We need a four-axis delta robot that hangs over a belt and picks packed goods. The buyers are machine builders who put up packing lines. They choose from a data sheet and then look after the machine on site for years, so a fitter must be able to change a worn joint, or open up a drive, with the robot still hanging and its arms on. Plan for 100 a year. Price matters in the ordinary way: a solid mid-range machine, neither the cheapest nor a showpiece. Larger sister sizes will follow, so what can be shared should be.

The tool must cover a 600 mm circle with at least 200 mm of stroke over all of it. Rated load is 3 kg, at 60 picks a minute: 25 mm up, 300 across, 25 down, and back. Cartons are up to 200 mm square and get half a turn on the way. Now and then it lifts 12 kg, slowly. Repeatability 0.1 mm. At its lowest the tool may be 1 m under the mounting face, and everything that moves stays inside a 1.1 m circle, so that robots can hang side by side. No more than 70 kg. The customer's steel frame is built to our drawing. Their grippers are fixed: they fit a 28 mm flange with four M3 on a 20 mm circle, a 12 mm recess and a 3 mm pin. Supply is single-phase 220 V, 2.7 kW, from a separate cabinet that another team does. Halls are dusty with some splashing, 5 to 40 °C, IP54, no washdown.

We have our own milling, turning, grinding and assembly. Around us are the usual suppliers: foundries, sheet metal and welding shops, plastics moulders, printing bureaus, rubber and spring makers, platers, electronics assemblers, and the drive and bearing trade.

**Design reasoning**

**What the picks ask of the drives**

1. **Acceleration.** A pick takes 1 s. I allow 0.2 s for gripping and releasing, so each way has 0.4 s. Three start-stop moves of 25, 300 and 25 mm take 1.73/√a seconds, so a = 19 m/s². The 300 mm move then peaks at √(19 × 0.3) = 2.4 m/s.

2. **Load cases.** There are three: 3 kg at that rate, 12 kg held still, and a hard stop at peak motor torque. The third sizes the joints.

**Reach inside the room allowed**

3. **Links.** The shoulders sit on a radius of 140, the upper arms are 258 and the rods 615. The platform's balls work 485 to 730 under the shoulder axes, which gives 245 mm of stroke over the full circle. The farthest point is √(379² + 730²) = 823 from a shoulder. Rods of 560 would end at 818 and miss it. The room takes the arms from 30.3° up to 86.7° down.

4. **Drives in a pinwheel.** Reducer, adapter and motor are 280 long together, so they can't point at the centre. Each lies along its own shoulder axis, to one side of its arm. This needs no bevel gear, and the motor comes out from behind.

**Turning the tool**

5. **Fourth motor on the platform.** The alternative is a telescopic shaft from the base. It would have to stretch from 485 to √(300² + 730²) = 789 and work through universal joints at up to 32°, and their play would show at the gripper. A motor and reducer on the platform cost 1.5 kg of moving mass and two flexing leads. I take that.

6. **Its size.** A 3 kg carton, 200 square, has 3 × 0.08/12 = 0.02 kg m². Half a turn in 0.25 s needs 4.0 N m and 1,440°/s. A 100 W servo through 10:1 gives 3.1 N m rated, 9.2 peak and 1,800°/s. The size 47 reducer's output flange already has the grippers' pattern, so no adapter is needed.

**Shoulder torque**

7. **Holding 12 kg.** Near the rim one arm can carry almost everything: (12 + 2.1 platform + 0.6 rods) × 9.81 × 0.258 = 37 N m, plus about 2 for the arm. A 750 W servo (2.39 N m, 7.16 peak) through 20:1 at 94% gives 45 rated and 135 peak. With 10:1 it would give 22 and fail.

8. **Picking 3 kg.** In mid-room one radian of shoulder moves the tool (323 × 84 + 523 × 244)/323 = 479 mm along that arm. The platform's share is 2/3 × 5.7 kg × 19 × 0.479 = 35 N m, plus about 7 for weight, the arm's included, before the inertia of arm and rotor.

9. **Load path.** The size 90 reducer is rated at 130 N m, and 390 in an emergency stop. Its own bearing pair carries the overhung arm. Peak motor torque is slightly over the 130, so its maker must confirm the acceleration duty. Four M10 at about 20 kN hold each bracket by friction: 4 × 20 × 0.15 = 12 kN, against 2.2 kN from two rods at their worst.

**Joints a fitter can open by hand**

10. **Open ball cups, held by springs.** At the rim a rod swings sideways by asin(300/615) = 29°. Captive rod ends that swing so far are hard to find, and their play grows with wear. Hardened 16 mm balls in dry acetal cups allow 35°, and springs take up the play. Each spring pulls about 70 N and two act at each end of a rod pair, so 140 N seat each ball. The cup is a full half sphere with a straight wall beyond it, so a load along the rod bears square on the wall and can't cam the cup off.

11. **Carbon tubes.** Rods are 16 x 13 tubes glued into aluminium sockets. The glue area is π × 16 × 26 = 1,300 mm², under 1 MPa at an estimated 1,100 N.

**Base, heat and covers**

12. **Steel plate as the base.** A cast aluminium base would be lighter but needs a pattern and still has to be machined. A 20 mm S235 plate, ground to 19.5, gives three drives one flat seat. Its three pads run out over the brackets to the frame's six M16. The arms rise past the pads and over the mounting face, so the frame needs posts at least 100 high.

13. **Heat.** The shoulder motors sit in closed covers. Each adapter rises to the plate and meets it through 0.3 mm of gap filler. I estimate 25 K over the plate at the rating; the motor's thermal protector guards it. The plate's own rise comes on top: 3 × 100 W at the rating, against about 2 W/K from its 0.2 m² of faces, is too much to run for long.

14. **Moulded covers.** The tub is 315 x 178 and 153 deep, about 3.5 times the area of its footprint, so a vacuum-formed sheet would thin badly. At 300 a year the moulds rest on the sister sizes sharing them. A slot in the tub's end wall lets it drop away with the arm in place.

15. **Stops.** Rubber pads meet each arm at 32° up and 91° down, just outside its travel of 31.5 and 90.

**Leads**

16. Two coded connectors on the plate separate power from feedback. A junction box below them feeds the three covers. The fourth motor's two leads run along the second arm and one of its rods, with free loops at shoulder, elbow and wrist. Clamps and ties keep bending off the plugs.

**How the pieces are made**

- Base plate: laser-cut, ground, drilled while bolted down.
- Brackets, adapters, arms, stops, platform: milled, with faces that must agree cut in one set-up.
- Studs, sockets, liners, pins, rollers: turned. The balls and the pins' seats are ground.
- Tubs and lids: injection moulded. Rim strips, lugs, pads and gaskets: cut from sheet.
- Junction box, hatch and lead clamps: printed nylon, since 100 boxes a year don't carry a mould.
- Bought: servos, reducers, tubes, connectors, screws.

**Assembly and service**

1. Press the dowels into the plate; fit brackets, reducers, adapters and motors.
2. Fit connectors, harness, junction box and hatch; test brakes and encoders.
3. Fit collars, stops and arms. Zero each arm with a 5 mm gauge pin.
4. Lift the tubs on, then fit the lead clamps.
5. Glue the rods in a jig; fit studs, reducer and motor to the platform. Set the rods on the balls, hook the springs and tie the leads.
6. Slide each lid in, set it down and screw it.

A worn liner needs only the springs unhooked; a punch through the back of the socket ejects it. Prop an arm before its motor comes out, since the brake goes with it.

**Check against the brief**

- 600 mm circle, 200 stroke: met, 245.
- Tool within 1 m of the mounting face: met, 105.5 + 730 + 44.5 = 880.
- 1.1 m circle: met, about 0.97 m with the elbow's lead loop whipping.
- 70 kg: met, 60.
- 60 picks a minute with 3 kg: torque is there in mid-room, 35 + 7 = 42 N m plus the inertia of arm and rotor, against 135 peak. At the rim it has to be worked out; motor heat there is to be tested.
- Half turn with a carton: met on torque and speed, if it is gripped at its centre.
- 12 kg: met at the shoulders, about 39 N m against 45 rated. The tool reducer's bearings under an off-centre load are to be tested.
- 0.1 mm: to be tested. Reducer play of 3 arcmin would already be 0.23 mm at the elbow if the load reverses. At the tool, which moves 479 mm a radian, 0.1 mm is only 0.7 arcmin, and the finest usual planetary grade has 1. The shoulder reducers are of that grade, which costs more, and their play can still move the tool by 0.14 mm where an arm's load changes sides. Before release they must be tested there; if they fail, it takes a type without play.
- Grippers: met, 28 mm flange, four M3 on 20, 12 mm recess, hole for the 3 mm pin.
- 220 V, 2.7 kW: to be tested with the cabinet. The motors' rated output totals 2.35 kW, which leaves 0.35 for losses and the 24 V supply. The shoulder motors alone lose about 0.3 at the rating, so the picks' real draw must be worked out first.
- IP54: to be tested. It rests on motors, reducers, connectors and junction box; the covers only shed splashes.
- 5 to 40 °C: not shown. The picks' real losses have to be worked out, and the plate given fins or a fan if it can't shed them. Then to be tested at 40, where the motors run 25 K over an already warm plate.
- Sharing with the sister sizes: planned for the covers.
- Service while hanging: met by layout for joints and motors, but a reducer comes out only with its arm off; times to be tested. The arm is bolted to the reducer's output: will the buyer accept this?
- Price: not costed. The cover moulds and the low-play reducers are the risks.

**Weak spots still open**

- The joints don't release in a head-on crash. The drives' current limit caps the motors' torque, but not the blow that their rotors give the reducers. It has to be calculated against their 390 N m; if it is more, something must give way first.
- Each arm stop sits on two dowels in round holes, so some may need fitting by hand. One hole must become a slot, as in the brackets.
- The life of the flexing leads is unproven. They need an endurance run before release.

**Runaway arms**

The stops can't absorb a runaway at full speed, and a broken arm could fall on someone. The controller alone isn't enough to prevent that, so I require a safety-rated speed limit in the cabinet's shoulder drives, which cuts their torque without the controller. The stops still miss their need: before release they must be sized to catch an arm at the speed it has reached by the time the torque is gone, which may cost some travel. For that, the limit's speed, the time it takes to cut the torque and whether the motors' encoders are good enough for it have to be worked out with the cabinet's team. The model doesn't have these resized stops.

design.py (build123d, millimetres) builds the pieces and their assembly, and ends with product, the parts list, where each made piece names the folder of its shop programs. Its other words: bodies: what moves as one, the first standing still; joins: how the copies of a body hold; joints: a tree, each at 0 in the pose drawn; loops: pins that close a linkage; couples: gears, screws, belts and cables; springs: their two ends; cables: drawn only; order: each copy with the way it comes from, and how far; show: about six seconds of the product at work; stands: false if it is held, hung or bolted down; mounted: what a wall, door or bench holds; yearly: how many are made in a year; spec: the ratings, loads, sizes and flows of such a product; drives: what moves each axis; tools: tool points with their payload; tolerances: datums, sizes and fits that matter, by piece. Part 1 of 3:

FILE: design.py
"""Four-axis ceiling delta robot: 600 mm working circle, 3 kg.

Each third of the robot has the same frame: x outward along its arm, y along its shoulder axis toward its drive, z up.
"""

import functools
import math
from collections import namedtuple

from build123d import *


# ---- Skeleton
THIRDS = (0, 120, 240)
SHOULDER_R = 140
ARM_L = 258
ROD_L = 615
WRIST_R = 61
ROD_SPAN = 96
LIFT = 9.3
MOST_UP, MOST_DOWN = 31.5, 90  # the 600 circle, 485 to 730 under the shoulder axes, takes 30.3 up and 86.7 down
BALL_SWING = 35
ELBOW_R = SHOULDER_R + ARM_L * math.cos(math.radians(LIFT))
ROD_LEAN = math.degrees(math.asin((ELBOW_R - WRIST_R) / ROD_L))
WRIST_Z = 44.5  # over the tool flange, which is at z = 0 as drawn
AXIS_Z = WRIST_Z + ROD_L * math.cos(math.radians(ROD_LEAN)) - ARM_L * math.sin(math.radians(LIFT))

# ---- Screws (ISO 261, 273, 4762) and fits
PITCH = {3: 0.5, 4: 0.7, 5: 0.8, 6: 1, 8: 1.25, 10: 1.5}
TAP_DRILL = {3: 2.5, 4: 3.3, 5: 4.2, 8: 6.8, 10: 8.5}
CLEAR = {3: 3.4, 4: 4.5, 5: 5.5, 6: 6.6, 8: 9, 10: 11, 16: 17.5}
HEAD = {3: 5.5, 4: 7, 5: 8.5, 6: 10, 8: 13, 10: 16}
COUNTERBORE = {5: 10, 6: 11, 8: 15, 10: 17.5}
THREAD = {3: 10, 4: 12, 5: 15, 8: 16, 10: 24}  # how deep blind holes are tapped
KEY = {3: 2.5, 4: 3, 5: 4, 6: 5, 8: 6, 10: 8}
LEAD_IN = 0.5
PILOT_PLAY = 0.03  # h7 in H7
DOWEL_FIT = 0.01  # m6 in H7; each dowel is shut in between two blind holes
# The studs, and all screws on reducers, arms, rods and platform, are set with medium threadlocker.

# ---- Base plate
PLATE_UP, PLATE_T = 86, 19.5  # its underside over the shoulder axes; 20 plate, ground flat
PLATE_SINK = 10  # for the brackets' and stops' screws
PLATE_Z = AXIS_Z + PLATE_UP
TOP_Z = PLATE_Z + PLATE_T
PLATE_R, PAD_R, PAD_Y0, PAD_Y1, PAD_CORNER, PAD_ROOT = 134, 314, 31, 130, 12, 15
MOUNT_R, MOUNT_ANGLES = 298, (11, 22.7)  # two M16 bolts a pad
# Over the mounting face the arms rise 49 and the fourth axis's leads 62, and these whip 15 more: the frame meets the pads with posts 100 high or more.
MOUNT_PIN_D, MOUNT_PIN_DEPTH = 8, 12  # H7, between the bolts of two pads, for the frame's dowels
EYE_AT, EYE_M, EYE_THREAD = (SHOULDER_R, 100), 8, 13  # for three DIN 580 lifting eyes
PLUG_TURN, PLUG_OFFSET = 30, 30
PLUG_OPENING, PLUG_SCREWS = (62, 34, 10), (83, 32)  # size 10B bulkhead housing
EARTH_AT, EARTH_THREAD, LUG_T, WASHER_T = (-22, 0), 9, 1, 0.6

# ---- Covers, from the shoulder axis
WALL, TUB_Y0, TUB_FLOOR, SEAM = 3, 30, -87, 66
COVER_HALF, COVER_END, COVER_CORNER, COVER_CROWN = 89, 345, 55, 260
SIDE_DRAFT, END_DRAFT = 1, 1.6
CREASE_NEAR, CREASE_FAR, CREASE_R, FACE_EDGE_R = -75, -48, 7, 2.5
FLOOR_NEAR, FLOOR_HALF, FLOOR_END, FLOOR_CORNER, FLOOR_CROWN = 82, 68, 315, 36, 232
TUB_HOLE, FILLER_FROM = 140, 20  # a slot, open at the top, so that the tub drops off with the arm in place
WALL_SCREWS = [(72, -29), (76.5, 74)]
TUB_LUG_AT, TUB_LUG_W, TUB_LUG_T = (-79, 120), 16, 10  # the inner side hangs on one screw from above
FILLER_SCREWS = [(40, 72), (-40, 72)]
NOTCH_Y, NOTCH_TAPER, TUB_NOTCH, BOX_NOTCH = 101, 2, (16, 32), (28, 33)  # cable way in the inner wall: width, depth
WING_TOP, WING_FOOT, SEAM_GAP = 73, 88, 0.3
WING_ROOM, LID_LIFT = 1.6, 1.4  # under the pad: the lid slides in clear of its gasket and is then set down
LID_Y0, LID_BEVEL = PAD_Y1 + 1.5, 6
LID_SCREWS = [(side * x, y) for x, y in ((81.5, 156), (77, 307)) for side in (1, -1)]
WELL_D, WELL_BOSS, WELL_FLOOR = 6.5, 11, 2.5
FOAM_T, FOAM_GAP = 3, 2  # closed-cell foam, squeezed by a third
REBATE_IN, INSERT_HEAD_D, PAD_SEAL = 1.3, 6, (168, 12)
RIM_Y0, RIM_IN, RIM_T, INSERT_D, INSERT_L = 133, 14, 6, 4, 5
INSERT_M4 = (5, 8)  # across, long

# ---- Shoulder drive, along y
REDUCER_Y, RATIO = 18, 20
OUT_D, OUT_PCD, OUT_PIN = 63, 50, 6  # ISO 9409-1-50, with seven M6
NOSE_D, FLANGE_D, FLANGE_PCD, SEAT_D = 90, 118, 109, 95  # size 90 flange reducer
FLANGE_AT, FLANGE_T, REDUCER_L, TAIL_D, TAIL_PCD = 30, 7, 100, 46, 58
BRACKET_Y, BRACKET_T, BRACKET_W, BRACKET_LOW, BRACKET_CUT = TUB_Y0 + WALL, 47, 164, -72, 32
BRACKET_RECESS_D, BRACKET_RECESS = 120, REDUCER_Y + FLANGE_AT + FLANGE_T - BRACKET_Y
BRACKET_BOLTS = [(x, y) for x in (-62, 62) for y in (46, 68)]
BRACKET_DOWELS, DOWEL_D, DOWEL_L = [(-40, 68), (40, 68)], 8, 24
DOWEL_DEPTH = DOWEL_L / 2 + 2  # in the bracket, which the inner dowel locates in an H7 hole
DOWEL_SLOT_L, DOWEL_SLOT_W, FLANK_BAND = 10, DOWEL_D + 0.02, 0.01  # the outer dowel only clocks it, in a slot along the line of the two
ADAPTER_Y, ADAPTER_T, ADAPTER_CORNER, ADAPTER_GRIP, ADAPTER_SEAT = REDUCER_Y + REDUCER_L, 32, 4, 15, 4
RISER_OUT, RISER_LAND, PASTE_T = 70, 10, 0.3  # the adapter rises to the base plate and gives it the motor's heat
CLAMP_AT, CLAMP_OFF, ACCESS_D = 19, 13, 6
MOTOR_Y = ADAPTER_Y + ADAPTER_T
COLLAR_D, COLLAR_T, COLLAR_PCD, COLLAR_SPIGOT = 146, 6, 130, TUB_HOLE - 0.6
COLLAR_BORE, GROOVE_D, GROOVE_W, CORD = NOSE_D + 0.4, 93.2, 2.8, 2  # O-ring 90 x 2
COLLAR_STEP = WALL + SEAM_GAP  # the tub's wall slides up behind the rim
ZERO_D, ZERO_DEPTH = 5, 12  # H7: a gauge pin through arm, collar and bracket holds the arm level while its encoder is zeroed

# ---- Arm stops, from the shoulder axis
# Upward the rods would meet the tubs at 33.7 degrees; peak torque presses the pad in by 0.9, to 32.9.
# Downward the links go straight at 95.2; a free fall with 3 kg, 9 J an arm, presses the pad in by 3.3, to 94.3.
STOP_UP, STOP_DOWN = MOST_UP + 0.5, MOST_DOWN + 1
STOP_AT, STOP_PAD_L, STOP_PAD_T = 54, 36, 6  # on the arm's back; NBR of 80 Shore A
HEEL_ANGLE, HEEL_R, HEEL_T, HEEL_BEVEL, HEEL_ROOT, HEEL_PAD_L, HEEL_PAD_T = 212, 82, 16, 5, 9, 24, 10
STOP_NOSE, STOP_NECK_R = 10, 10
STOP_SCREWS, STOP_THREAD = [(-17, 12), (-17, -12)], 18
STOP_DOWELS, STOP_DOWEL_D, STOP_DOWEL_L = [(-29, 12), (-29, -12)], 6, 14

Servo = namedtuple("Servo", "frame length flange pilot pilot_h shaft shaft_l pcd screw front rear stator brake encoder plugs plug")
# Bearings: bore, outside, width, from. Stator, brake and encoder: bore, outside, from, to. Plugs: power, brake, encoder.
BIG = Servo(80, 148, 8, 70, 3, 19, 35, 90, 5, (20, 47, 14, 2), (15, 35, 11, 84), (42, 74, 20, 80), (15, 68, 97, 121), (15, 48, 125, 142), (60, 104, 136), (18, 20, 24))
SMALL = Servo(40, 108, 6, 30, 2.5, 8, 25, 46, 3, (9, 20, 6, 1), (6, 15, 5, 56), (18, 36, 10, 53), (6, 34, 63, 85), (6, 30, 89, 104), (39, 68, 100), (13, 17, 24))

# ---- Upper arm: x along it, y up, pockets toward +z
ARM_W, TIP_W, HUB_R, NOSE_R, ARM_BEVEL = 42, 46, 47, 10, 1
HUB_ANGLES, NOSE_ANGLES = (96, -61), (32, -135)
ARM_BACK, ARM_BROW, ARM_BELLY, ARM_THROAT, THROAT_R = (130, 48.5), (252, 27), (107, -7.5), (239, 5.5), 9
TIP_STEP = ((230, 0), (235, 36))  # the foot of the 45 degree ramp up to the tip
POCKET_R, POCKET_DEPTH = 4.5, 36
POCKETS = (  # centres of the corner radii
    ((55, -15), (79, -6), (70, 24)),
    ((83, 41), (92, 7), (113, 40)),
    ((107, 3), (140, 8), (128, 34.5)),
    ((142, 38.5), (154, 11), (172, 34)),
    ((175.5, 12.5), (202.5, 14), (194, 29)),
    ((210, 28.5), (217, 14), (222, 14.5), (225, 25.5)),
)
HUB_HOLE, HUB_GRIP, HUB_PIN_L = 28, 15, 14

# ---- Ball joints and rods
BALL_D, NECK_D, STUD_M, STUD_THREAD, STUD_HEX, STUD_HEX_L, STUD_CONE = 16, 7, 8, 14.5, 11, 8, 5
STUD_SEAT_D, STUD_SEAT_T = 13, 2  # the hexagon's foot stays round, and is drawn down with 20 N m
STUD_RELIEF_D, STUD_RELIEF_L, STUD_RELIEF_R, BALL_FLAT_R = 6, 4.5, 0.75, 2.5  # the long relief gives, so that the seat bears the bending and not the thread
STUD_L = (ROD_SPAN - TIP_W) / 2
SOCKET_D, SLEEVE_D, SOCKET_L, SOCKET_FACE, SOCKET_BLEND, SLEEVE_BEVEL = 27, 22, 67, 2, 8, 1.5
SCOOP_FROM, SCOOP_R, EJECT_D = 12, 14, 3
LINER_D, LINER_DEEP, LINER_STEP_D, LINER_STEP_DEEP, LINER_HOLE, LINER_PRESS, BALL_PLAY = 19, 6.5, 13, 9.5, 5, 0.08, 0.12  # the press closes the cup to 0.04 of play
LINER_FLOOR = 1.4  # for the punch that ejects it
# The cup is a full half sphere and runs on straight to the socket's face, 1.7 past the ball's centre. A rod's load, 1100 N at peak torque, bears square on its wall and can't cam it off.
CUP_LEAD_IN = 0.3
TUBE_D, TUBE_BORE, TUBE_FROM, GLUE_GAP = 16, 13, 41, 0.2
VENT_D, VENT_DEPTH = 3, 6  # from the seat into the cross hole, open until the pin goes in
PIN_AT, PIN_D, PIN_M, PIN_THREAD, END_PLAY = 34, 4.5, 3, 7.5, 0.5  # the journals
PIN_HOLE, PIN_PRESS, PIN_SEAT_L, PIN_PLAY = 6, 0.015, 7, 0.05  # p6 in H7 at the seat alone, 2.6 kN at most to press; the shank slides ahead of it
PIN_COLLAR_D, PIN_COLLAR_T, PIN_NECK_D, PIN_NECK_L, PIN_BEVEL = 8, 1.5, 5.6, 1.5, 0.3  # a sleeve presses on the collar, 77 MPa, and spares the tapped end
PIN_RECESS_D, PIN_RECESS = 8.5, 2.5  # the collar stops on its floor, under a roller
ROLLER_D, ROLLER_L, ROLLER_BEVEL, ROLLER_BORE, ROLLER_GROOVE_D, ROLLER_GROOVE_W, ROLLER_GROOVE_AT = 13, 13, 0.8, 4.65, 7.5, 3, 7.5
PIN_L = SLEEVE_D + 2 * (ROLLER_L + END_PLAY)
SPRING_D, SPRING_WIRE, SPRING_COILS, SPRING_WOUND_IN = 11, 1.6, 33, 16  # 70 N as fitted, with the newtons that are wound in: 140 N seat each ball
HOOK_L = (ROLLER_D + ROLLER_GROOVE_D + SPRING_WIRE) / 2 + 1.5  # long open hooks: the coils end 1.5 clear of the rollers' flanges
SPRING_FREE = (SPRING_COILS + 1) * SPRING_WIRE + 2 * HOOK_L
SPRING_L = ROD_SPAN + ROLLER_GROOVE_D + SPRING_WIRE  # from hook to hook
SPRING_OFF = SLEEVE_D / 2 + ROLLER_GROOVE_AT

# ---- Platform, from the plane of its balls, and fourth axis
LOBE_END, PLATFORM_TOP, PLATFORM_LOW, LOBE_LOW, LOBE_SLOPE, FLANK_R = 67.5, 8, -21, -5, 30, 70
LOBE_POCKET, LOBE_POCKET_AT, LOBE_POCKET_DEPTH = (16, 34, 5), 44, 12
PLATFORM_EARTH_AT = (LOBE_POCKET_AT, 9)  # in the second lobe's pocket
TOOL_TURN, TOOL_RATIO = 240, 10
TOOL_D, TOOL_PCD, TOOL_RECESS, TOOL_PIN = 28, 20, 12, 3  # the size 47 reducer's output, with four M3
TOOL_NOSE_D, TOOL_FLANGE_D, TOOL_FLANGE_PCD, TOOL_SEAT_D = 47, 72, 67, 60  # size 47 flange reducer
TOOL_FLANGE_T, TOOL_HEAD_AT, TOOL_REDUCER_L, TOOL_HEAD_W = 4, 87, 109, 48
TOOL_CLAMP_OFF, TOOL_CLAMP_AT = 7.5, 98
TOOL_FLANGE_AT = WRIST_Z + PLATFORM_LOW - TOOL_FLANGE_T

# ---- Junction box and brake board
BOX_SIDE, BOX_DEPTH, DUCT_X, DUCT_END, DUCT_DEPTH, BOX_CORNER = 50, 60, 12, 124, 38, 4
BOX_SCREW, BOX_POST, BOX_NUB, BOX_GASKET_W = (19, 117), 11, 7, 6
HATCH_T, HATCH_OPENING, HATCH_GASKET, HATCH_SCREW = 5, 85, (87, 96), (38, 52)
BOARD_D, BOARD_T, BOARD_HOLE, BOARD_PCD, BOARD_SCREW_TURN, BOARD_UP = 82, 1.6, 14, 70, 90, 7.5
BOARD_PLUGS = {"cabinet": (0, -31), "brake 1": (31, -3), "brake 2": (-31, -3), "brake 3": (19, -27), "button": (-13.5, -3), "backup": (-19, -27)}
CELL_Y, CELL_HOLES, CELL_HOLE_D = 17.5, ((-23.25, 6), (23.25, -6)), 2.6  # AA holder
BOARD_Z = PLATE_Z - BOX_DEPTH + WALL + BOARD_UP
PANEL_M, PANEL_HOLE, PANEL_NUT, PANEL_NUT_T, BUTTON_L = 12, 12.3, 15, 3, 16  # button and receptacles: M12 x 1
RECEPTACLE_Y, RECEPTACLE_DOWN, RECEPTACLE_L, RECEPTACLE_TAIL = -31, (35, 13), 13, 8  # for the fourth axis: encoder, power
RECEPTACLE_RIM, RECEPTACLE_RIM_H, RECEPTACLE_PLAY = 18.5, 2, 0.4  # a rim round each one's hexagon keeps it from turning
LEAD_PLUG_IN, LEAD_PLUG_END = 5, 55
GROMMET_T, GROMMET_SLIT, GROMMET_GRIP = 4, 0.3, 0.9  # grip: its holes, as a share of the cables
POWER_D, ENCODER_D, BRAKE_D, FLEX_D, LOOM_D = 7, 6, 4, 7, 5
CABLE_DOWN = {POWER_D: 8, BRAKE_D: 17.5, ENCODER_D: 26.5}  # their levels under the plate

# ---- Way of the fourth axis's two leads along the second arm, from its shoulder axis
# One clamp hangs from the base plate behind the plugs and aims the leads past the axis; the other rides on the arm.
# Shoulder loop: 226 long, between clamps that stand 175 to 215 apart. Elbow loop: 293 long, from the arm's clamp to the first tie.
# Wrist loop: 390 long, from the last tie in an arch over the ball joint and down onto the motor, laid without twist in the pose as drawn. All three bend at 6 diameters or more.
LEAD_Y, LEAD_PITCH = -38, 14
SADDLE_L, SADDLE_W, SADDLE_H, SADDLE_M = 20, 27, 7, 4  # one half of a clamp
SADDLE_BORE, SADDLE_GRIP_L, SADDLE_MOUTH = FLEX_D - 0.4, 8, 9.6  # it bites 0.4 into the jackets, and its mouths are flared
SADDLE_SEAT, SADDLE_LIP, SADDLE_PLAY = 16, 2, 0.2  # two lips straddle the seat and clock it
POST_CLAMP_AT, POST_TILT, POST_T, POST_SEAT_T, POST_X, POST_KNEE_R = (2, 28), 45, 12, 10, (-46, -24), 10
POST_Y = LEAD_Y - SADDLE_W / 2 - SADDLE_PLAY
POST_SCREWS = [(x, POST_Y - POST_T / 2) for x in (-41, -29)]
CARRIER_AT, CARRIER_T, CARRIER_END, CARRIER_SCREWS, CARRIER_THREAD = 204, 6, 16, (-14, 10), 7.5  # on the arm's back, over a web between two pockets
TIES_AT = (ROD_L - 140, ROD_L - 170, ROD_L / 2, ROD_L / 2 - 30)  # up the rod; the first two set the elbow loop's heading, the last two the wrist loop's
TIE_TURNS, WINDING_SLANT, WINDING_LIFT = (0, 0, -90, -90), 10, 1  # between the pairs, the leads wind from the rod's outer side to its flank
PLATFORM_TIE_AT, PLATFORM_TIE_Y = 87, -18  # up the fourth motor, between its brake and encoder plugs; the leads lie at a far corner
LEAD_KNEE, LEAD_STRAIGHT = 18.5, (12, 24)  # where the leads turn into the fixed clamp's line, and off their plugs'
SHOULDER_LOOP = ((90, -31, 7), (131, -1, 65))  # as it hangs: along the arm, over it, heading
ELBOW_LOOP_ARM, ELBOW_LOOP_ROD = ((266, 25, -11),), ((17, 63, 0), (80, 39, -36))  # and down the rod from its ball, outside it, heading
WRIST_LOOP = (((147, -104, 184), -140, -2, -105), ((66, -133, 216), 162, 30, -150), ((19, -60, 229), 94, -24, -175))  # as it stands: from the platform's centre, bearing, rise, roll
WRIST_LOOP_PITCH = FLEX_D + 2
MOTOR_BENDS = ((-27, 56), (-32, SMALL.plugs[0]))  # encoder, power: how far out and how high each lead crosses the motor's side to its plug

# ---- Size 10B connectors
HOOD_L, HOOD_W, HOOD_FROM, HOOD_SHOULDER, HOOD_TOP, HOOD_TOP_L = 73, 43, 31, 58, 110, 46
PEG_X, PEG_Z, LATCH_PIVOT, HOUSING_FLANGE = 22.5, 45, (30, 17), (93, 43, 4)
INSERT_SIZE, INSERT_SEAT, INSERT_NOSE, HOOD_M = (65, 35), 6, (52, 28, 14), 32
# Coding pins stand in two corners of each insert and in the other two of its own hood: neither hood goes on the other housing, either way round
CODE_CORNERS, CODE_D, CODE_H = (57, 27), 3.5, 12
POWER_CODE, FEEDBACK_CODE = (0, 2), (0, 1)

LOW = (Align.CENTER, Align.CENTER, Align.MIN)
HIGH = (Align.CENTER, Align.CENTER, Align.MAX)


# ================================================================ Features


def polar(r, angle, centre=(0, 0)):
    return centre[0] + r * math.cos(math.radians(angle)), centre[1] + r * math.sin(math.radians(angle))


def circle_of(pcd, count, start=0):
    return [polar(pcd / 2, start + 360 * k / count) for k in range(count)]


def corners_of(width, height):
    return [(sx * width / 2, sy * height / 2) for sx in (1, -1) for sy in (1, -1)]


def turned(point, angle):
    return polar(math.hypot(*point), math.degrees(math.atan2(point[1], point[0])) + angle)


def slope(angle):
    return math.tan(math.radians(angle))


def on_face(z, points, down=False):
    """Places for holes that enter a level face from above, or from below."""
    return [Pos(x, y, z) * Rot(180 * down, 0, 0) for x, y in points]


def drilled(d, depth, lead=0.0):
    """A hole down from each open place, with a lead-in."""
    Cylinder(d / 2, depth, align=HIGH, mode=Mode.SUBTRACT)
    if lead:
        Cone(d / 2, d / 2 + lead, lead, align=HIGH, mode=Mode.SUBTRACT)


def drill_depth(m, depth):
    return math.ceil(depth + 3 * PITCH[m])


def tapped(m, depth=None):
    """A blind thread, drilled three pitches deeper."""
    depth = depth or THREAD[m]
    drilled(m, depth)
    drilled(TAP_DRILL[m], drill_depth(m, depth))


def lathed(points):
    """A solid of revolution about z from (radius, z) points."""
    with BuildPart() as part:
        with BuildSketch(Plane.XZ):
            Polygon(*points, align=None)
        revolve(axis=Axis.Z)
    return part.part


def stepped(*steps):
    """The (radius, z) points of a row of (diameter, from, to)."""
    return [point for d, z0, z1 in steps for point in ((d / 2, z0), (d / 2, z1))]


def shaft(*steps):
    return lathed([(0, steps[0][1]), *stepped(*steps), (0, steps[-1][2])])


def ring(bore, outside, z0, z1):
    return lathed(stepped((outside, z0, z1), (bore, z1, z0)))


# ================================================================ Base


BRACKET_BOLT_SPOTS = [turned((SHOULDER_R + x, y), a) for a in THIRDS for x, y in BRACKET_BOLTS]
DOWEL_SPOTS = [turned((SHOULDER_R + x, y), a) for a in THIRDS for x, y in BRACKET_DOWELS]
MOUNT_SPOTS = [polar(MOUNT_R, a + b) for a in THIRDS for b in MOUNT_ANGLES]
PLUGS = [Rot(0, 0, PLUG_TURN) * Pos(0, side * PLUG_OFFSET) for side in (-1, 1)]  # power, feedback
PLUG_SCREW_SPOTS = [turned((x, y + side * PLUG_OFFSET), PLUG_TURN) for side in (-1, 1) for x, y in corners_of(*PLUG_SCREWS)]
BOX_SCREW_SPOTS = [turned(BOX_SCREW, a) for a in THIRDS]
EARTH_SPOT = turned(EARTH_AT, PLUG_TURN)
STOP_SCREW_SPOTS = [turned((SHOULDER_R + x, y), a) for a in THIRDS for x, y in STOP_SCREWS]
STOP_DOWEL_SPOTS = [turned((SHOULDER_R + x, y), a) for a in THIRDS for x, y in STOP_DOWELS]
TUB_LUG_SPOTS = [turned((SHOULDER_R + TUB_LUG_AT[0], TUB_LUG_AT[1]), a) for a in THIRDS]
POST_SCREW_SPOTS = [turned((SHOULDER_R + x, y), THIRDS[1]) for x, y in POST_SCREWS]
MOUNT_PIN_SPOTS = [polar(MOUNT_R, a + sum(MOUNT_ANGLES) / 2) for a in THIRDS[:2]]
EYE_SPOTS = [turned(EYE_AT, a) for a in THIRDS]


def plate_outline():
    with BuildSketch() as outline:
        Circle(PLATE_R)
        with PolarLocations(0, 3):
            with Locations((PAD_R, (PAD_Y0 + PAD_Y1) / 2)):
                Rectangle(2 * PAD_R, PAD_Y1 - PAD_Y0)
        Circle(PAD_R, mode=Mode.INTERSECT)
        fillet([v for v in outline.vertices() if math.hypot(v.X, v.Y) > PAD_R - 1], PAD_CORNER)
        roots = [turned((math.sqrt(PLATE_R**2 - PAD_Y0**2), PAD_Y0), a) for a in THIRDS]
        fillet([v for v in outline.vertices() if any(math.dist((v.X, v.Y), p) < 1 for p in roots)], PAD_ROOT)
        with Locations(*PLUGS):
            RectangleRounded(*PLUG_OPENING, mode=Mode.SUBTRACT)
    return outline.sketch


def make_base_plate():
    with BuildPart() as plate:
        extrude(plate_outline(), PLATE_T)
        with Locations(*on_face(PLATE_T, MOUNT_SPOTS)):
            drilled(CLEAR[16], PLATE_T)
        with Locations(*on_face(PLATE_T, BRACKET_BOLT_SPOTS)):
            drilled(CLEAR[10], PLATE_T)
            drilled(COUNTERBORE[10], PLATE_SINK)
        with Locations(*on_face(PLATE_T, STOP_SCREW_SPOTS)):
            drilled(CLEAR[8], PLATE_T)
            drilled(COUNTERBORE[8], PLATE_SINK)
        with Locations(*on_face(PLATE_T, TUB_LUG_SPOTS + POST_SCREW_SPOTS)):
            drilled(CLEAR[4], PLATE_T)
        with Locations(*on_face(PLATE_T, PLUG_SCREW_SPOTS)):
            tapped(4)
        with Locations(*on_face(PLATE_T, EYE_SPOTS)):
            tapped(EYE_M, EYE_THREAD)
        with Locations(*on_face(PLATE_T, MOUNT_PIN_SPOTS)):
            drilled(MOUNT_PIN_D, MOUNT_PIN_DEPTH, LEAD_IN)
        with Locations(*on_face(0, STOP_DOWEL_SPOTS, down=True)):
            drilled(STOP_DOWEL_D, STOP_DOWEL_L / 2 + 1, LEAD_IN)
        with Locations(*on_face(0, DOWEL_SPOTS, down=True)):
            drilled(DOWEL_D, DOWEL_L / 2 + 1, LEAD_IN)
        with Locations(*on_face(0, BOX_SCREW_SPOTS, down=True)):
            tapped(4)
        with Locations(*on_face(0, [EARTH_SPOT], down=True)):
            tapped(5, EARTH_THREAD)
    return plate.part


# ================================================================ Shoulder


REDUCER_SCREW_SPOTS = circle_of(FLANGE_PCD, 8, 22.5)
COLLAR_SCREW_SPOTS = circle_of(COLLAR_PCD, 4, 45)
ZERO_SPOT = (COLLAR_PCD / 2, 0)
TAIL_SCREW_SPOTS = circle_of(TAIL_PCD, 4)
HUB_PIN_SPOT, *HUB_SCREW_SPOTS = circle_of(OUT_PCD, 8)


def bracket_outline():
    half = BRACKET_W / 2
    right = [(half - BRACKET_CUT, BRACKET_LOW), (half, BRACKET_LOW + BRACKET_CUT), (half, PLATE_UP)]
    with BuildSketch() as outline:
        Polygon(*right, *[(-x, y) for x, y in right[::-1]], align=None)
    return outline.sketch


def bracket_top(points):
    """Places on the bracket's top face, from their x and y in the third's frame."""
    return [Pos(x, PLATE_UP, BRACKET_Y - y) * Rot(-90, 0, 0) for x, y in points]


DOWEL_HOLE_PLACE, DOWEL_SLOT_PLACE = bracket_top(BRACKET_DOWELS)


def dowel_slot():
    with BuildSketch(DOWEL_SLOT_PLACE) as slot:
        SlotOverall(DOWEL_SLOT_L, DOWEL_SLOT_W)
    return slot.sketch


def make_drive_bracket():
    """Its front face is z = 0, y is up"""
    with BuildPart() as bracket:
        extrude(bracket_outline(), BRACKET_T, dir=(0, 0, -1))
        drilled(BRACKET_RECESS_D, BRACKET_RECESS, LEAD_IN)
        with Locations((0, 0, -BRACKET_RECESS)):
            drilled(SEAT_D, BRACKET_T, LEAD_IN)
        with Locations(*on_face(-BRACKET_RECESS, REDUCER_SCREW_SPOTS)):
            tapped(5)
        with Locations(*on_face(0, COLLAR_SCREW_SPOTS + WALL_SCREWS + FILLER_SCREWS)):
            tapped(4)
        with Locations(*on_face(0, [ZERO_SPOT])):
            drilled(ZERO_D, ZERO_DEPTH, LEAD_IN)
        with Locations(*bracket_top(BRACKET_BOLTS)):
            tapped(10)
        with Locations(DOWEL_HOLE_PLACE):
            drilled(DOWEL_D, DOWEL_DEPTH, LEAD_IN)
        extrude(dowel_slot(), -DOWEL_DEPTH, mode=Mode.SUBTRACT)
        chamfer(bracket.edges(Select.LAST).group_by(Axis.Y)[-1], LEAD_IN)
    return bracket.part


ACCESS_PLACE = Pos(-CLAMP_OFF, -BIG.frame / 2, CLAMP_AT) * Rot(90, 0, 0)  # the key's way to the hub's screw, from below; a plug shuts it


def adapter_outline():
    half, top = BIG.frame / 2, PLATE_UP - PASTE_T
    with BuildSketch() as outline:
        Polygon((-half, -half), (half, -half), (half, top), (-RISER_OUT, top), (-RISER_OUT, top - RISER_LAND), align=None)
        chamfer(outline.vertices().group_by(Axis.Y)[0], ADAPTER_CORNER)
    return outline.sketch


def make_motor_adapter():
    """The reducer's side is z = 0"""
    with BuildPart() as adapter:
        extrude(adapter_outline(), ADAPTER_T)
        with Locations((0, 0, ADAPTER_T)):
            drilled(BIG.pilot, ADAPTER_SEAT, LEAD_IN)
        with Locations(Rot(180, 0, 0)):
            drilled(TAIL_D, ADAPTER_T, LEAD_IN)
        with Locations(*on_face(ADAPTER_T, TAIL_SCREW_SPOTS)):
            drilled(CLEAR[5], ADAPTER_T)
            drilled(COUNTERBORE[5], ADAPTER_T - ADAPTER_GRIP)
        with Locations(*on_face(ADAPTER_T, circle_of(BIG.pcd, 4, 45))):
            tapped(5)
        with Locations(ACCESS_PLACE):
            drilled(ACCESS_D, BIG.frame / 2)
    return adapter.part


def make_heat_paste():
    """Between the adapter's top and the base plate, which is bare there"""
    with BuildPart() as paste:
        with Locations((-RISER_OUT, PLATE_UP - PASTE_T, 0)):
            Box(RISER_OUT + BIG.frame / 2, PASTE_T, PAD_Y1 - ADAPTER_Y, align=Align.MIN)
    return paste.part


def collar_profile():
    bore, spigot, rim, lead = COLLAR_BORE / 2, COLLAR_SPIGOT / 2, COLLAR_D / 2, LEAD_IN
    groove = stepped((COLLAR_BORE, COLLAR_T - lead, (COLLAR_T + GROOVE_W) / 2), (GROOVE_D, (COLLAR_T + GROOVE_W) / 2, (COLLAR_T - GROOVE_W) / 2), (COLLAR_BORE, (COLLAR_T - GROOVE_W) / 2, lead))
    return [(bore + lead, 0), (spigot - lead, 0), (spigot, lead), (spigot, COLLAR_STEP), (rim, COLLAR_STEP), (rim, COLLAR_T - lead), (rim - lead, COLLAR_T), (bore + lead, COLLAR_T), *groove]


def make_collar():
    """It stands on the bracket at z = 0, and its rim laps over the tub's wall."""
    with BuildPart() as collar:
        with BuildSketch(Plane.XZ):
            Polygon(*collar_profile(), align=None)
        revolve(axis=Axis.Z)
        with Locations(*on_face(COLLAR_T, COLLAR_SCREW_SPOTS)):
            drilled(CLEAR[4], COLLAR_T, CLEAR[4] / 2)  # countersunk 9 for ISO 10642
        with Locations(*on_face(COLLAR_T, [ZERO_SPOT])):
            drilled(CLEAR[ZERO_D], COLLAR_T)
    return collar.part


def strip_outline(length, width):
    with BuildSketch() as outline:
        Rectangle(length, width)
    return outline.sketch


@functools.cache
def arm_outline():
    hub_top, hub_low = (polar(HUB_R, a) for a in HUB_ANGLES)
    nose_top, nose_low = (polar(NOSE_R, a, (ARM_L, 0)) for a in NOSE_ANGLES)
    with BuildSketch() as outline:
        with BuildLine():
            ThreePointArc(hub_low, ARM_BELLY, ARM_THROAT)
            Line(ARM_THROAT, nose_low)
            ThreePointArc(nose_low, (ARM_L + NOSE_R, 0), nose_top)
            Line(nose_top, ARM_BROW)
            ThreePointArc(ARM_BROW, ARM_BACK, hub_top)
            ThreePointArc(hub_top, (-HUB_R, 0), hub_low)
        make_face()
        fillet([v for v in outline.vertices() if min(math.dist((v.X, v.Y), p) for p in (ARM_THROAT, ARM_BROW)) < 1], THROAT_R)
        heel = [(0, 0), (HEEL_R, 0), (HEEL_R, HEEL_T - HEEL_BEVEL), (HEEL_R - HEEL_BEVEL, HEEL_T), (0, HEEL_T)]  # for the lower stop
        Polygon(*[turned(p, HEEL_ANGLE) for p in heel], align=None)
        fillet([v for v in outline.vertices() if v.X < 0 and v.Y < 0 and math.hypot(v.X, v.Y) < HUB_R + 1], HEEL_ROOT)
    return outline.sketch


def arm_pocket(centres):
    with BuildSketch() as pocket:
        Polygon(*centres, align=None)
        offset(amount=POCKET_R)
    return pocket.sketch


def back_place(x):
    """On the arm's back: x along it, z square to it."""
    back = max(arm_outline().edges(), key=lambda e: e.length * (e.center().Y > HUB_R / 2))
    spot = back.find_intersection_points(Axis((x, 0, 0), (0, 1, 0)))[0]
    normal = (spot - back.arc_center).normalized()
    return Plane(spot, x_dir=(normal.Y, -normal.X, 0), z_dir=normal).location


def carrier_screw_places():
    return [back_place(CARRIER_AT) * Pos(0, y) for y in CARRIER_SCREWS]


def arm_slab(width):
    with BuildPart() as slab:
        extrude(arm_outline(), width / 2, both=True)
        chamfer([e for e in slab.edges() if abs(e.center().Z) > width / 2 - 0.1], ARM_BEVEL)
    return slab.part


def arm_tip():
    """The wider end, with a ramp down to each flank."""
    foot, head = (Vector(*p) for p in TIP_STEP)
    low, high, rise = ARM_W / 2 - 2 * ARM_BEVEL, TIP_W / 2 + 1, (TIP_W - ARM_W) / 2 + 1
    with BuildPart() as tip:
        with BuildSketch(Plane(foot, x_dir=(head - foot).cross(Vector(0, 0, 1)), z_dir=foot - head)):
            Polygon((-2 * ARM_BEVEL, -low), (rise, -high), (2 * HUB_R, -high), (2 * HUB_R, high), (rise, high), (-2 * ARM_BEVEL, low), align=None)
        extrude(amount=2 * HUB_R, both=True)
        add(arm_slab(TIP_W), mode=Mode.INTERSECT)
    return tip.part


def make_upper_arm():
    with BuildPart() as arm:
        add(arm_slab(ARM_W))
        add(arm_tip())
        for centres in POCKETS:
            extrude(Pos(0, 0, ARM_W / 2) * arm_pocket(centres), POCKET_DEPTH, dir=(0, 0, -1), mode=Mode.SUBTRACT)
        with Locations((0, 0, ARM_W / 2)):
            drilled(HUB_HOLE, ARM_W)
        with Locations(*on_face(ARM_W / 2, HUB_SCREW_SPOTS)):
            drilled(CLEAR[6], ARM_W)
            drilled(COUNTERBORE[6], ARM_W / 2 + REDUCER_Y - HUB_GRIP)
        with Locations(*on_face(-ARM_W / 2, [(0, 0)], down=True)):
            drilled(OUT_D, ARM_W / 2 - REDUCER_Y, LEAD_IN)
        with Locations(*on_face(-REDUCER_Y, [HUB_PIN_SPOT], down=True)):
            drilled(OUT_PIN, HUB_PIN_L - 4, LEAD_IN)
        with Locations(*on_face(-ARM_W / 2, [ZERO_SPOT], down=True)):  # through the first pocket's floor
            drilled(ZERO_D, ARM_W - POCKET_DEPTH)
        with Locations(*on_face(TIP_W / 2, [(ARM_L, 0)]), *on_face(-TIP_W / 2, [(ARM_L, 0)], down=True)):
            tapped(STUD_M)
        with Locations(*carrier_screw_places()):
            tapped(3, CARRIER_THREAD)
    return arm.part


def pad_places():
    """Where the arm's back and its heel meet their pads, with z toward the stop."""
    return Rot(0, 0, STOP_UP) * back_place(STOP_AT), Rot(0, 0, HEEL_ANGLE - STOP_DOWN) * Pos(HEEL_R - HEEL_PAD_L / 2, 0) * Rot(90, 0, 0)


def stop_outline():
    upper, lower = (place * Pos(0, 0, t) for place, t in zip(pad_places(), (STOP_PAD_T, HEEL_PAD_T)))
    point = lambda place, along, off=0: tuple((place * Pos(along, 0, off)).position)[:2]
    edge, neck = point(lower, -HEEL_PAD_L / 2), (0, PLATE_UP)
    top = polar((PLATE_UP - edge[1]) / math.sin(math.radians(HEEL_ANGLE - STOP_DOWN)), HEEL_ANGLE - STOP_DOWN, edge)
    with BuildSketch() as outline:
        Polygon(edge, point(upper, -STOP_PAD_L / 2), point(upper, STOP_PAD_L / 2), point(upper, STOP_PAD_L / 2, STOP_NOSE), neck, top, align=None)
        fillet(outline.vertices().sort_by_distance((*neck, 0))[0], STOP_NECK_R)
    return outline.sketch


def stop_top(points):
    """Places on the stop's top face, from their x and y in the third's frame."""
    return [Pos(x, PLATE_UP, -y) * Rot(-90, 0, 0) for x, y in points]


def make_arm_stop():
    """Bolted and dowelled under the base plate, over the hub: the arm's back meets one flank, and its heel the other"""
    with BuildPart() as stop:
        extrude(stop_outline(), ARM_W / 2, both=True)
        with Locations(*stop_top(STOP_SCREWS)):
            tapped(8, STOP_THREAD)
        with Locations(*stop_top(STOP_DOWELS)):
            drilled(STOP_DOWEL_D, STOP_DOWEL_L / 2 + 1, LEAD_IN)
    return stop.part


def make_stop_pad():
    with BuildPart() as pad:
        extrude(strip_outline(STOP_PAD_L, ARM_W), STOP_PAD_T)
    return pad.part


def make_heel_pad():
    with BuildPart() as pad:
        extrude(strip_outline(HEEL_PAD_L, ARM_W), HEEL_PAD_T)
    return pad.part


# ================================================================ Covers


def cover_wire(half, end, corner, crown, z, y0, near=None, near_z=None):
    """A cover's outline: square at y0, crowned at its far end. near, near_z: its half width and height at y0, if they differ."""
    start = (half if near is None else near, y0, z if near_z is None else near_z)
    centre = (half - corner, end - crown + math.sqrt((crown - corner) ** 2 - (half - corner) ** 2))
    blend = math.degrees(math.acos(centre[0] / (crown - corner)))
    side, middle, top = ((*polar(corner, a, centre), z) for a in (0, blend / 2, blend))
    left = lambda p: (-p[0], p[1], p[2])
    with BuildLine() as outline:
        Polyline(left(start), start, side)
        ThreePointArc(side, middle, top)
        ThreePointArc(top, (0, end, z), left(top))
        ThreePointArc(left(top), left(middle), left(side))
        Line(left(side), left(start))
    return Wire(outline.edges())


def seam_wire(inset, z, y0):
    return cover_wire(COVER_HALF - inset, COVER_END - inset, COVER_CORNER - inset, COVER_CROWN - inset, z, y0)


def seam_band(outer, inner, y0):
    """A flat U that follows the seam, between two insets."""
    return Face(seam_wire(outer, 0, y0)) - Face(seam_wire(inner, 0, y0 - 1))


@functools.cache
def tub_body(wall=0):
    """The tub's outside, or with a wall the room in it; both rise past the rim."""

    def level(z, near_z):
        half, near = (COVER_HALF - wall + (h - SEAM) * slope(SIDE_DRAFT) for h in (z, near_z))
        end = COVER_END - wall + (z - SEAM) * slope(END_DRAFT)
        return cover_wire(half, end, half - COVER_HALF + COVER_CORNER, COVER_CROWN - wall, z, TUB_Y0 + wall, near, near_z)

    inset, top = 0.6 * wall, PLATE_UP + 10 + wall
    floor = cover_wire(FLOOR_HALF - inset, FLOOR_END - inset, FLOOR_CORNER - inset, FLOOR_CROWN - inset, TUB_FLOOR + wall, TUB_Y0 + wall, FLOOR_NEAR - inset)
    with BuildPart() as body:
        add(Solid.make_loft([floor, level(CREASE_FAR + wall / 4, CREASE_NEAR + wall / 4), level(top, top)], ruled=True))
        boxes = [(e, e.bounding_box()) for e in body.edges()]
        creases = [e for e, b in boxes if b.max.Z < 0 and b.max.Y > TUB_Y0 + wall + 1 and (b.size.Z < 1 or b.size.Y > COVER_HALF)]
        fillet(creases, CREASE_R - wall)
        fillet([e for e in body.faces().sort_by(Axis.Y)[0].edges() if e.center().Z < top - 1], FACE_EDGE_R - wall / 2)
    return body.part


def notch_points(width, depth, top=0):
    """A cable way, as (y, z) under the height top."""
    half = width / 2
    return [(NOTCH_Y + half, top), (NOTCH_Y + half - NOTCH_TAPER, top - depth), (NOTCH_Y - half + NOTCH_TAPER, top - depth), (NOTCH_Y - half, top)]


def under_tub_rim(reach=500):
    """All that lies under the tub's rim, which rises to the base plate in front of the lid."""
    outer = [(WING_FOOT - SEAM_GAP, SEAM), (WING_TOP - SEAM_GAP, PLATE_UP)]
    inner = [(LID_Y0 - SEAM_GAP, SEAM), (LID_Y0 - NOTCH_TAPER, PLATE_UP), *notch_points(*TUB_NOTCH, PLATE_UP)]
    with BuildPart() as under:
        for rim, side in ((outer, 1), (inner, -1)):
            with BuildSketch(Plane.YZ):
                Polygon((-reach, -reach), (reach, -reach), (reach, SEAM), *rim, (-reach, PLATE_UP), align=None)
            extrude(amount=reach, dir=(side, 0, 0))
    return under.part


def tub_holes():
    """The plugs of the slot and the holes in the tub's end wall."""
    with BuildPart() as holes:
        with BuildSketch(Plane.XZ.offset(-TUB_Y0 - WALL)):
            Circle(TUB_HOLE / 2)
            Rectangle(TUB_HOLE, PLATE_UP, align=(Align.CENTER, Align.MIN))
            with Locations(*WALL_SCREWS):
                Circle(CLEAR[4] / 2)
        extrude(amount=2 * WALL)
    return holes.part


def make_tub():
    with BuildPart() as tub:
        add(tub_body())
        add(tub_body(WALL), mode=Mode.SUBTRACT)
        add(under_tub_rim(), mode=Mode.INTERSECT)
        add(tub_holes(), mode=Mode.SUBTRACT)
    return tub.part


def filler_outline():
    with BuildSketch() as outline:
        with Locations((0, FILLER_FROM)):
            Rectangle(COLLAR_SPIGOT, PLATE_UP - SEAM_GAP - FILLER_FROM, align=(Align.CENTER, Align.MIN))
        Circle(TUB_HOLE / 2, mode=Mode.SUBTRACT)
        with Locations(*FILLER_SCREWS):
            Circle(CLEAR[4] / 2, mode=Mode.SUBTRACT)
    return outline.sketch


def make_wall_filler():
    """It stays on the bracket and closes the tub's slot over the collar"""
    with BuildPart() as filler:
        extrude(filler_outline(), WALL)
    return filler.part


def rim_strip_outline():
    return seam_band(WALL + RIM_T * slope(END_DRAFT), RIM_IN, RIM_Y0)


def make_rim_strip():
    """Glued into the tub's rim, it takes the lid's screws"""
    with BuildPart() as strip:
        extrude(rim_strip_outline(), RIM_T, dir=(0, 0, 1))
        with Locations(*on_face(RIM_T, LID_SCREWS)):
            drilled(INSERT_D, RIM_T)
    return strip.part


def make_rim_insert():
    """The lid is drawn down on its head, which sets the gasket's squeeze"""
    with BuildPart() as insert:
        add(shaft((INSERT_D, -INSERT_L, 0), (INSERT_HEAD_D, 0, FOAM_GAP)))
        Hole(1.5)
    return insert.part


def tub_lug_outline():
    wall = COVER_HALF - WALL + (PLATE_UP - TUB_LUG_T - SEAM) * slope(SIDE_DRAFT)
    return strip_outline(2 * (wall + TUB_LUG_AT[0]), TUB_LUG_W)


def make_tub_lug():
    """Glued to the tub's inner wall, flush with its rim"""
    with BuildPart() as lug:
        extrude(tub_lug_outline(), TUB_LUG_T)
        Hole(INSERT_M4[0] / 2)
    return lug.part


def gasket_outline():
    with BuildSketch() as outline:
        add(seam_band(REBATE_IN + 0.3, RIM_IN, LID_Y0 + 1))
        with Locations(*LID_SCREWS):
            Circle(INSERT_HEAD_D / 2, mode=Mode.SUBTRACT)
    return outline.sketch


def make_lid_gasket():
    with BuildPart() as gasket:
        extrude(gasket_outline(), FOAM_T, dir=(0, 0, 1))
    return gasket.part


def make_pad_seal():
    """On the plate's edge, where the lid's front wall meets it"""
    with BuildPart() as seal:
        extrude(strip_outline(*PAD_SEAL), FOAM_T)
    return seal.part


def lid_prism(rows, y0):
    """A body through the seam's outline at (inset, z), with the lid's draft."""
    return Solid.make_loft([seam_wire(inset + (z - SEAM) * slope(SIDE_DRAFT), z, y0) for inset, z in rows], ruled=True)


def lid_outside():
    top, reach = PLATE_UP + PLATE_T, 2 * COVER_HALF
    with BuildPart() as body:
        add(lid_prism([(0, SEAM - 5), (0, top - LID_BEVEL), (LID_BEVEL, top)], WING_TOP - 10))
        lean = (top - SEAM + 10) * slope(SIDE_DRAFT)
        front = [(0, SEAM - 10), (LID_Y0, SEAM - 10), (LID_Y0 + lean, top + 1), (0, top + 1)]
        with BuildSketch(Plane.YZ):
            Polygon(*front, align=None)
        ahead = extrude(amount=reach, both=True, mode=Mode.PRIVATE)
        with BuildSketch(Plane.XZ):  # the wing that runs on under the pad, on the outer side
            inside = lambda z: (COVER_HALF - WALL - (z - SEAM) * slope(SIDE_DRAFT), z)
            Polygon(inside(SEAM - 10), (reach, SEAM - 10), (reach, PLATE_UP - WING_ROOM), inside(PLATE_UP - WING_ROOM), align=None)
        wing = extrude(amount=reach, dir=(0, 1, 0), mode=Mode.PRIVATE)
        add(ahead - wing, mode=Mode.SUBTRACT)
    return body.part


def lid_room():
    """The room under the lid, with the gasket's rebate, round the screw wells."""
    top, reach, foot = PLATE_UP + PLATE_T - WALL, 2 * COVER_HALF, SEAM + FOAM_GAP
    with BuildPart() as room:
        add(lid_prism([(WALL, SEAM - 10), (WALL, top - LID_BEVEL + 1.8), (WALL + LID_BEVEL - 1.8, top)], LID_Y0 - 10))
        with BuildSketch(Plane.YZ):  # the front wall, against the pad
            Polygon((0, PLATE_UP), (LID_Y0 + WALL, PLATE_UP), (LID_Y0 + WALL + 0.4, top + 1), (0, top + 1), align=None)
        extrude(amount=reach, both=True, mode=Mode.SUBTRACT)
        with Locations(*on_face(foot, LID_SCREWS)):
            Cone(WELL_BOSS / 2, WELL_BOSS / 2 + (top - SEAM) * slope(SIDE_DRAFT), top - SEAM, align=LOW, mode=Mode.SUBTRACT)
        extrude(Face(seam_wire(REBATE_IN, foot, WING_TOP)), 10, dir=(0, 0, -1))
    return room.part

def lid_wells():
    """The plugs of the lid's screw wells."""
    floor, depth = SEAM + FOAM_GAP + WELL_FLOOR, PLATE_UP + PLATE_T - SEAM
    with BuildPart() as wells:
        with Locations(*on_face(floor, LID_SCREWS)):
            Cone(WELL_D / 2, WELL_D / 2 + depth * slope(SIDE_DRAFT), depth, align=LOW)
            Cylinder(CLEAR[3] / 2, WELL_FLOOR, align=HIGH)
    return wells.part


def over_lid_rim(reach=500):
    """All that lies over the lid's rim, which rises at the wing's tip."""
    with BuildPart() as over:
        with BuildSketch(Plane.YZ):
            Polygon((reach, SEAM), (reach, reach), (-reach, reach), (-reach, PLATE_UP), (WING_TOP, PLATE_UP), (WING_FOOT, SEAM), align=None)
        extrude(amount=reach, both=True)
    return over.part


def make_lid():
    with BuildPart() as lid:
        add(lid_outside())
        add(lid_room(), mode=Mode.SUBTRACT)
        add(over_lid_rim(), mode=Mode.INTERSECT)
        add(lid_wells(), mode=Mode.SUBTRACT)
    return lid.part


# ================================================================ Junction box


DUCT_Y0 = (BOX_SIDE + DUCT_X / 2) / math.sin(math.radians(120))  # where a duct leaves the next side
BOARD_SCREW_SPOTS = circle_of(BOARD_PCD, 3, BOARD_SCREW_TURN)
HATCH_SCREW_SPOTS = [turned(HATCH_SCREW, a) for a in THIRDS]
HATCH_SEAT = HATCH_T - BOX_DEPTH
BUTTON_PLACE = Pos(0, 0, -BOX_DEPTH) * Rot(180, 0, 90)
RECEPTACLES = [Rot(0, 0, THIRDS[1]) * Pos(BOX_SIDE, RECEPTACLE_Y, -down) * Rot(0, 90, 0) for down in RECEPTACLE_DOWN]


def box_outline(end, inset=0):
    """Three sides against the tubs, each running on to a duct's end."""
    third = [(BOX_SIDE, end), (DUCT_X, end), (DUCT_X, DUCT_Y0)][: 3 if end > DUCT_Y0 else 2]
    with BuildSketch() as outline:
        Polygon(*[turned(p, a) for a in THIRDS for p in third], align=None)
        fillet(outline.vertices(), BOX_CORNER)
        if inset:
            offset(amount=-inset)
    return outline.sketch


def make_junction_box():
    """Its posts bear on the plate at z = 0, and its rim on the gasket"""
    with BuildPart() as box:
        for inset, mode in ((0, Mode.ADD), (WALL, Mode.SUBTRACT)):
            for end, depth in ((DUCT_END, DUCT_DEPTH), (DUCT_Y0, -HATCH_SEAT)):
                extrude(Pos(0, 0, -FOAM_GAP) * box_outline(end, inset), depth - FOAM_GAP - inset, dir=(0, 0, -1), mode=mode)
        for a in THIRDS:
            with BuildSketch(Plane(Rot(0, 0, a) * Plane.YZ.offset(BOX_SIDE).location)):
                Polygon(*notch_points(*BOX_NOTCH, -FOAM_GAP), align=None)
            extrude(amount=WALL + 1, both=True, mode=Mode.SUBTRACT)
        with Locations(*on_face(-FOAM_GAP, BOX_SCREW_SPOTS)):
            Cylinder(BOX_POST / 2, DUCT_DEPTH - FOAM_GAP, align=HIGH)
            Cylinder(BOX_NUB / 2, FOAM_GAP, align=LOW)
            Hole(CLEAR[4] / 2)
        with Locations(*on_face(HATCH_SEAT, HATCH_SCREW_SPOTS, down=True)):
            Cylinder(BOX_POST / 2, INSERT_M4[1] + WALL, align=HIGH)
            drilled(INSERT_M4[0], INSERT_M4[1] + 1)
        with Locations(*on_face(HATCH_SEAT, [(0, 0)], down=True)):
            drilled(HATCH_OPENING, WALL)
        with BuildSketch(*RECEPTACLES):
            RegularPolygon(RECEPTACLE_RIM / 2, 6, major_radius=False)
            RegularPolygon((PANEL_NUT + RECEPTACLE_PLAY) / 2, 6, major_radius=False, mode=Mode.SUBTRACT)
        extrude(amount=RECEPTACLE_RIM_H)
        with Locations(*RECEPTACLES):
            drilled(PANEL_HOLE, WALL)
    return box.part


def make_box_hatch():
    """It carries board and button, and comes down on three screws for a new cell"""
    with BuildPart() as hatch:
        extrude(Pos(0, 0, HATCH_SEAT) * box_outline(DUCT_Y0), HATCH_T, dir=(0, 0, -1))
        add(ring(*HATCH_GASKET, HATCH_SEAT - FOAM_GAP, HATCH_SEAT), mode=Mode.SUBTRACT)
        with Locations((0, 0, HATCH_SEAT)):
            drilled(BOARD_D, HATCH_T - WALL)
        with Locations(*on_face(HATCH_SEAT, HATCH_SCREW_SPOTS)):
            drilled(CLEAR[4], HATCH_T)
        with Locations(*on_face(WALL + BOARD_UP - BOX_DEPTH, BOARD_SCREW_SPOTS)):
            Cylinder(3.5, BOARD_UP, align=HIGH)
            drilled(2.3, BOARD_UP + 1.2)
        with Locations(BUTTON_PLACE):
            drilled(PANEL_HOLE, WALL)
    return hatch.part


def box_gasket_outline():
    with BuildSketch() as outline:
        add(box_outline(DUCT_END))
        add(box_outline(DUCT_END, BOX_GASKET_W), mode=Mode.SUBTRACT)
        with Locations(*BOX_SCREW_SPOTS):
            Circle(BOX_NUB / 2 + SEAM_GAP, mode=Mode.SUBTRACT)
    return outline.sketch


def make_box_gasket():
    with BuildPart() as gasket:
        extrude(box_gasket_outline(), FOAM_T, dir=(0, 0, 1))
    return gasket.part


def hatch_gasket_outline():
    with BuildSketch() as outline:
        Circle(HATCH_GASKET[1] / 2 - SEAM_GAP)
        Circle(HATCH_GASKET[0] / 2 + SEAM_GAP, mode=Mode.SUBTRACT)
    return outline.sketch


def make_hatch_gasket():
    with BuildPart() as gasket:
        extrude(hatch_gasket_outline(), FOAM_T)
    return gasket.part


def grommet_outline():
    with BuildSketch() as outline:
        Polygon(*[(y - NOTCH_Y, z) for y, z in notch_points(*BOX_NOTCH, -FOAM_GAP)][::-1], align=None)
        for d, down in CABLE_DOWN.items():
            with Locations((0, -down)):
                Circle(GROMMET_GRIP * d / 2, mode=Mode.SUBTRACT)
        Rectangle(GROMMET_SLIT, max(CABLE_DOWN.values()), align=(Align.CENTER, Align.MAX), mode=Mode.SUBTRACT)
    return outline.sketch


def make_grommet():
    """The finished leads are pressed in through its slit, which is then sealed with silicone"""
    with BuildPart() as grommet:
        extrude(grommet_outline(), GROMMET_T, dir=(0, 0, 1))
    return grommet.part


def make_brake_board():
    with BuildPart() as board:
        with BuildSketch():
            Circle(BOARD_D / 2)
            Circle(BOARD_HOLE / 2, mode=Mode.SUBTRACT)
            with Locations(*BOARD_SCREW_SPOTS):
                Circle(1.6, mode=Mode.SUBTRACT)
            with Locations(*[(x, CELL_Y + y) for x, y in CELL_HOLES]):
                Circle(CELL_HOLE_D / 2, mode=Mode.SUBTRACT)
        extrude(amount=BOARD_T)
    return board.part


# ================================================================ Clamps for the fourth axis's leads


def lead_groove():
    """Round the x axis: the grip, and a flare to each end."""
    grip, mouth = (SADDLE_GRIP_L / 2, SADDLE_BORE / 2), (SADDLE_L / 2, SADDLE_MOUTH / 2)
    with BuildPart() as groove:
        with BuildSketch():
            with BuildLine():
                Polyline(mouth, (mouth[0], 0), (0, 0), (0, grip[1]), grip)
                TangentArc(grip, mouth, tangent=(1, 0))
            make_face()
            mirror(about=Plane.YZ)
        revolve(axis=Axis.X)
    return groove.part


def make_lead_clamp():
    """One of two like halves, which meet at z = 0; the leads run along x, and one screw between them draws it shut"""
    with BuildPart() as half:
        Box(SADDLE_L, SADDLE_W, SADDLE_H + SADDLE_LIP, align=HIGH)
        with Locations((0, 0, -SADDLE_H)):
            Box(SADDLE_SEAT + 2 * SADDLE_PLAY, SADDLE_W, SADDLE_LIP, align=HIGH, mode=Mode.SUBTRACT)
        with GridLocations(0, LEAD_PITCH, 1, 2):
            add(lead_groove(), mode=Mode.SUBTRACT)
        Hole(CLEAR[SADDLE_M] / 2)
    return half.part


POST_CLAMP = Pos(*POST_CLAMP_AT) * Rot(0, 0, -POST_TILT)  # x along the leads, y off the seat
POST_SEAT = POST_CLAMP * Pos(0, -SADDLE_H, POST_Y - LEAD_Y) * Rot(-90, 0, 0)
POST_TOP = [Pos(x, PLATE_UP, POST_Y - y) * Rot(-90, 0, 0) for x, y in POST_SCREWS]


def post_outline():
    """Down from the plate, then aslant along the leads."""
    over, under = (tuple((POST_CLAMP * Pos(SADDLE_SEAT / 2, off)).position)[:2] for off in (SADDLE_H, -SADDLE_H - POST_SEAT_T))
    knees = [(x, end[1] + (end[0] - x) * slope(POST_TILT)) for x, end in zip(POST_X, (under, over))]
    with BuildSketch() as outline:
        Polygon((POST_X[1], PLATE_UP), (POST_X[0], PLATE_UP), knees[0], under, over, knees[1], align=None)
        fillet([v for v in outline.vertices() if any(math.dist((v.X, v.Y), p) < 1 for p in knees)], POST_KNEE_R)
    return outline.sketch


def post_seat_outline():
    with BuildSketch() as outline:
        with Locations(POST_CLAMP * Pos(0, -SADDLE_H - POST_SEAT_T / 2)):
            Rectangle(SADDLE_SEAT, POST_SEAT_T)
    return outline.sketch


def make_lead_post():
    """Screwed under the base plate, it holds the fixed clamp; y is up, and its seat reaches toward the arm from z = 0"""
    with BuildPart() as post:
        extrude(post_outline(), POST_T, dir=(0, 0, 1))
        extrude(post_seat_outline(), SADDLE_W + SADDLE_PLAY, dir=(0, 0, -1))
        with Locations(*POST_TOP):
            tapped(4)
        with Locations(POST_SEAT):
            drilled(SADDLE_M, POST_SEAT_T)
    return post.part


CARRIER_FROM = LEAD_Y - SADDLE_W / 2


def make_lead_carrier():
    """It lies across the arm's back at z = 0, and holds the moving clamp beside the arm"""
    with BuildPart() as carrier:
        with Locations((0, CARRIER_FROM, 0)):
            Box(SADDLE_SEAT, CARRIER_END - CARRIER_FROM, CARRIER_T, align=(Align.CENTER, Align.MIN, Align.MIN))
        with Locations(*on_face(CARRIER_T, [(0, y) for y in CARRIER_SCREWS])):
            drilled(CLEAR[3], CARRIER_T)
        with Locations((0, LEAD_Y, CARRIER_T)):
            drilled(SADDLE_M, CARRIER_T)
    return carrier.part


# ================================================================ Ball joints, rods and platform


BALL_FLAT = math.sqrt(BALL_D**2 / 4 - BALL_FLAT_R**2)
NECK_END = STUD_L - math.sqrt(BALL_D**2 - NECK_D**2) / 2
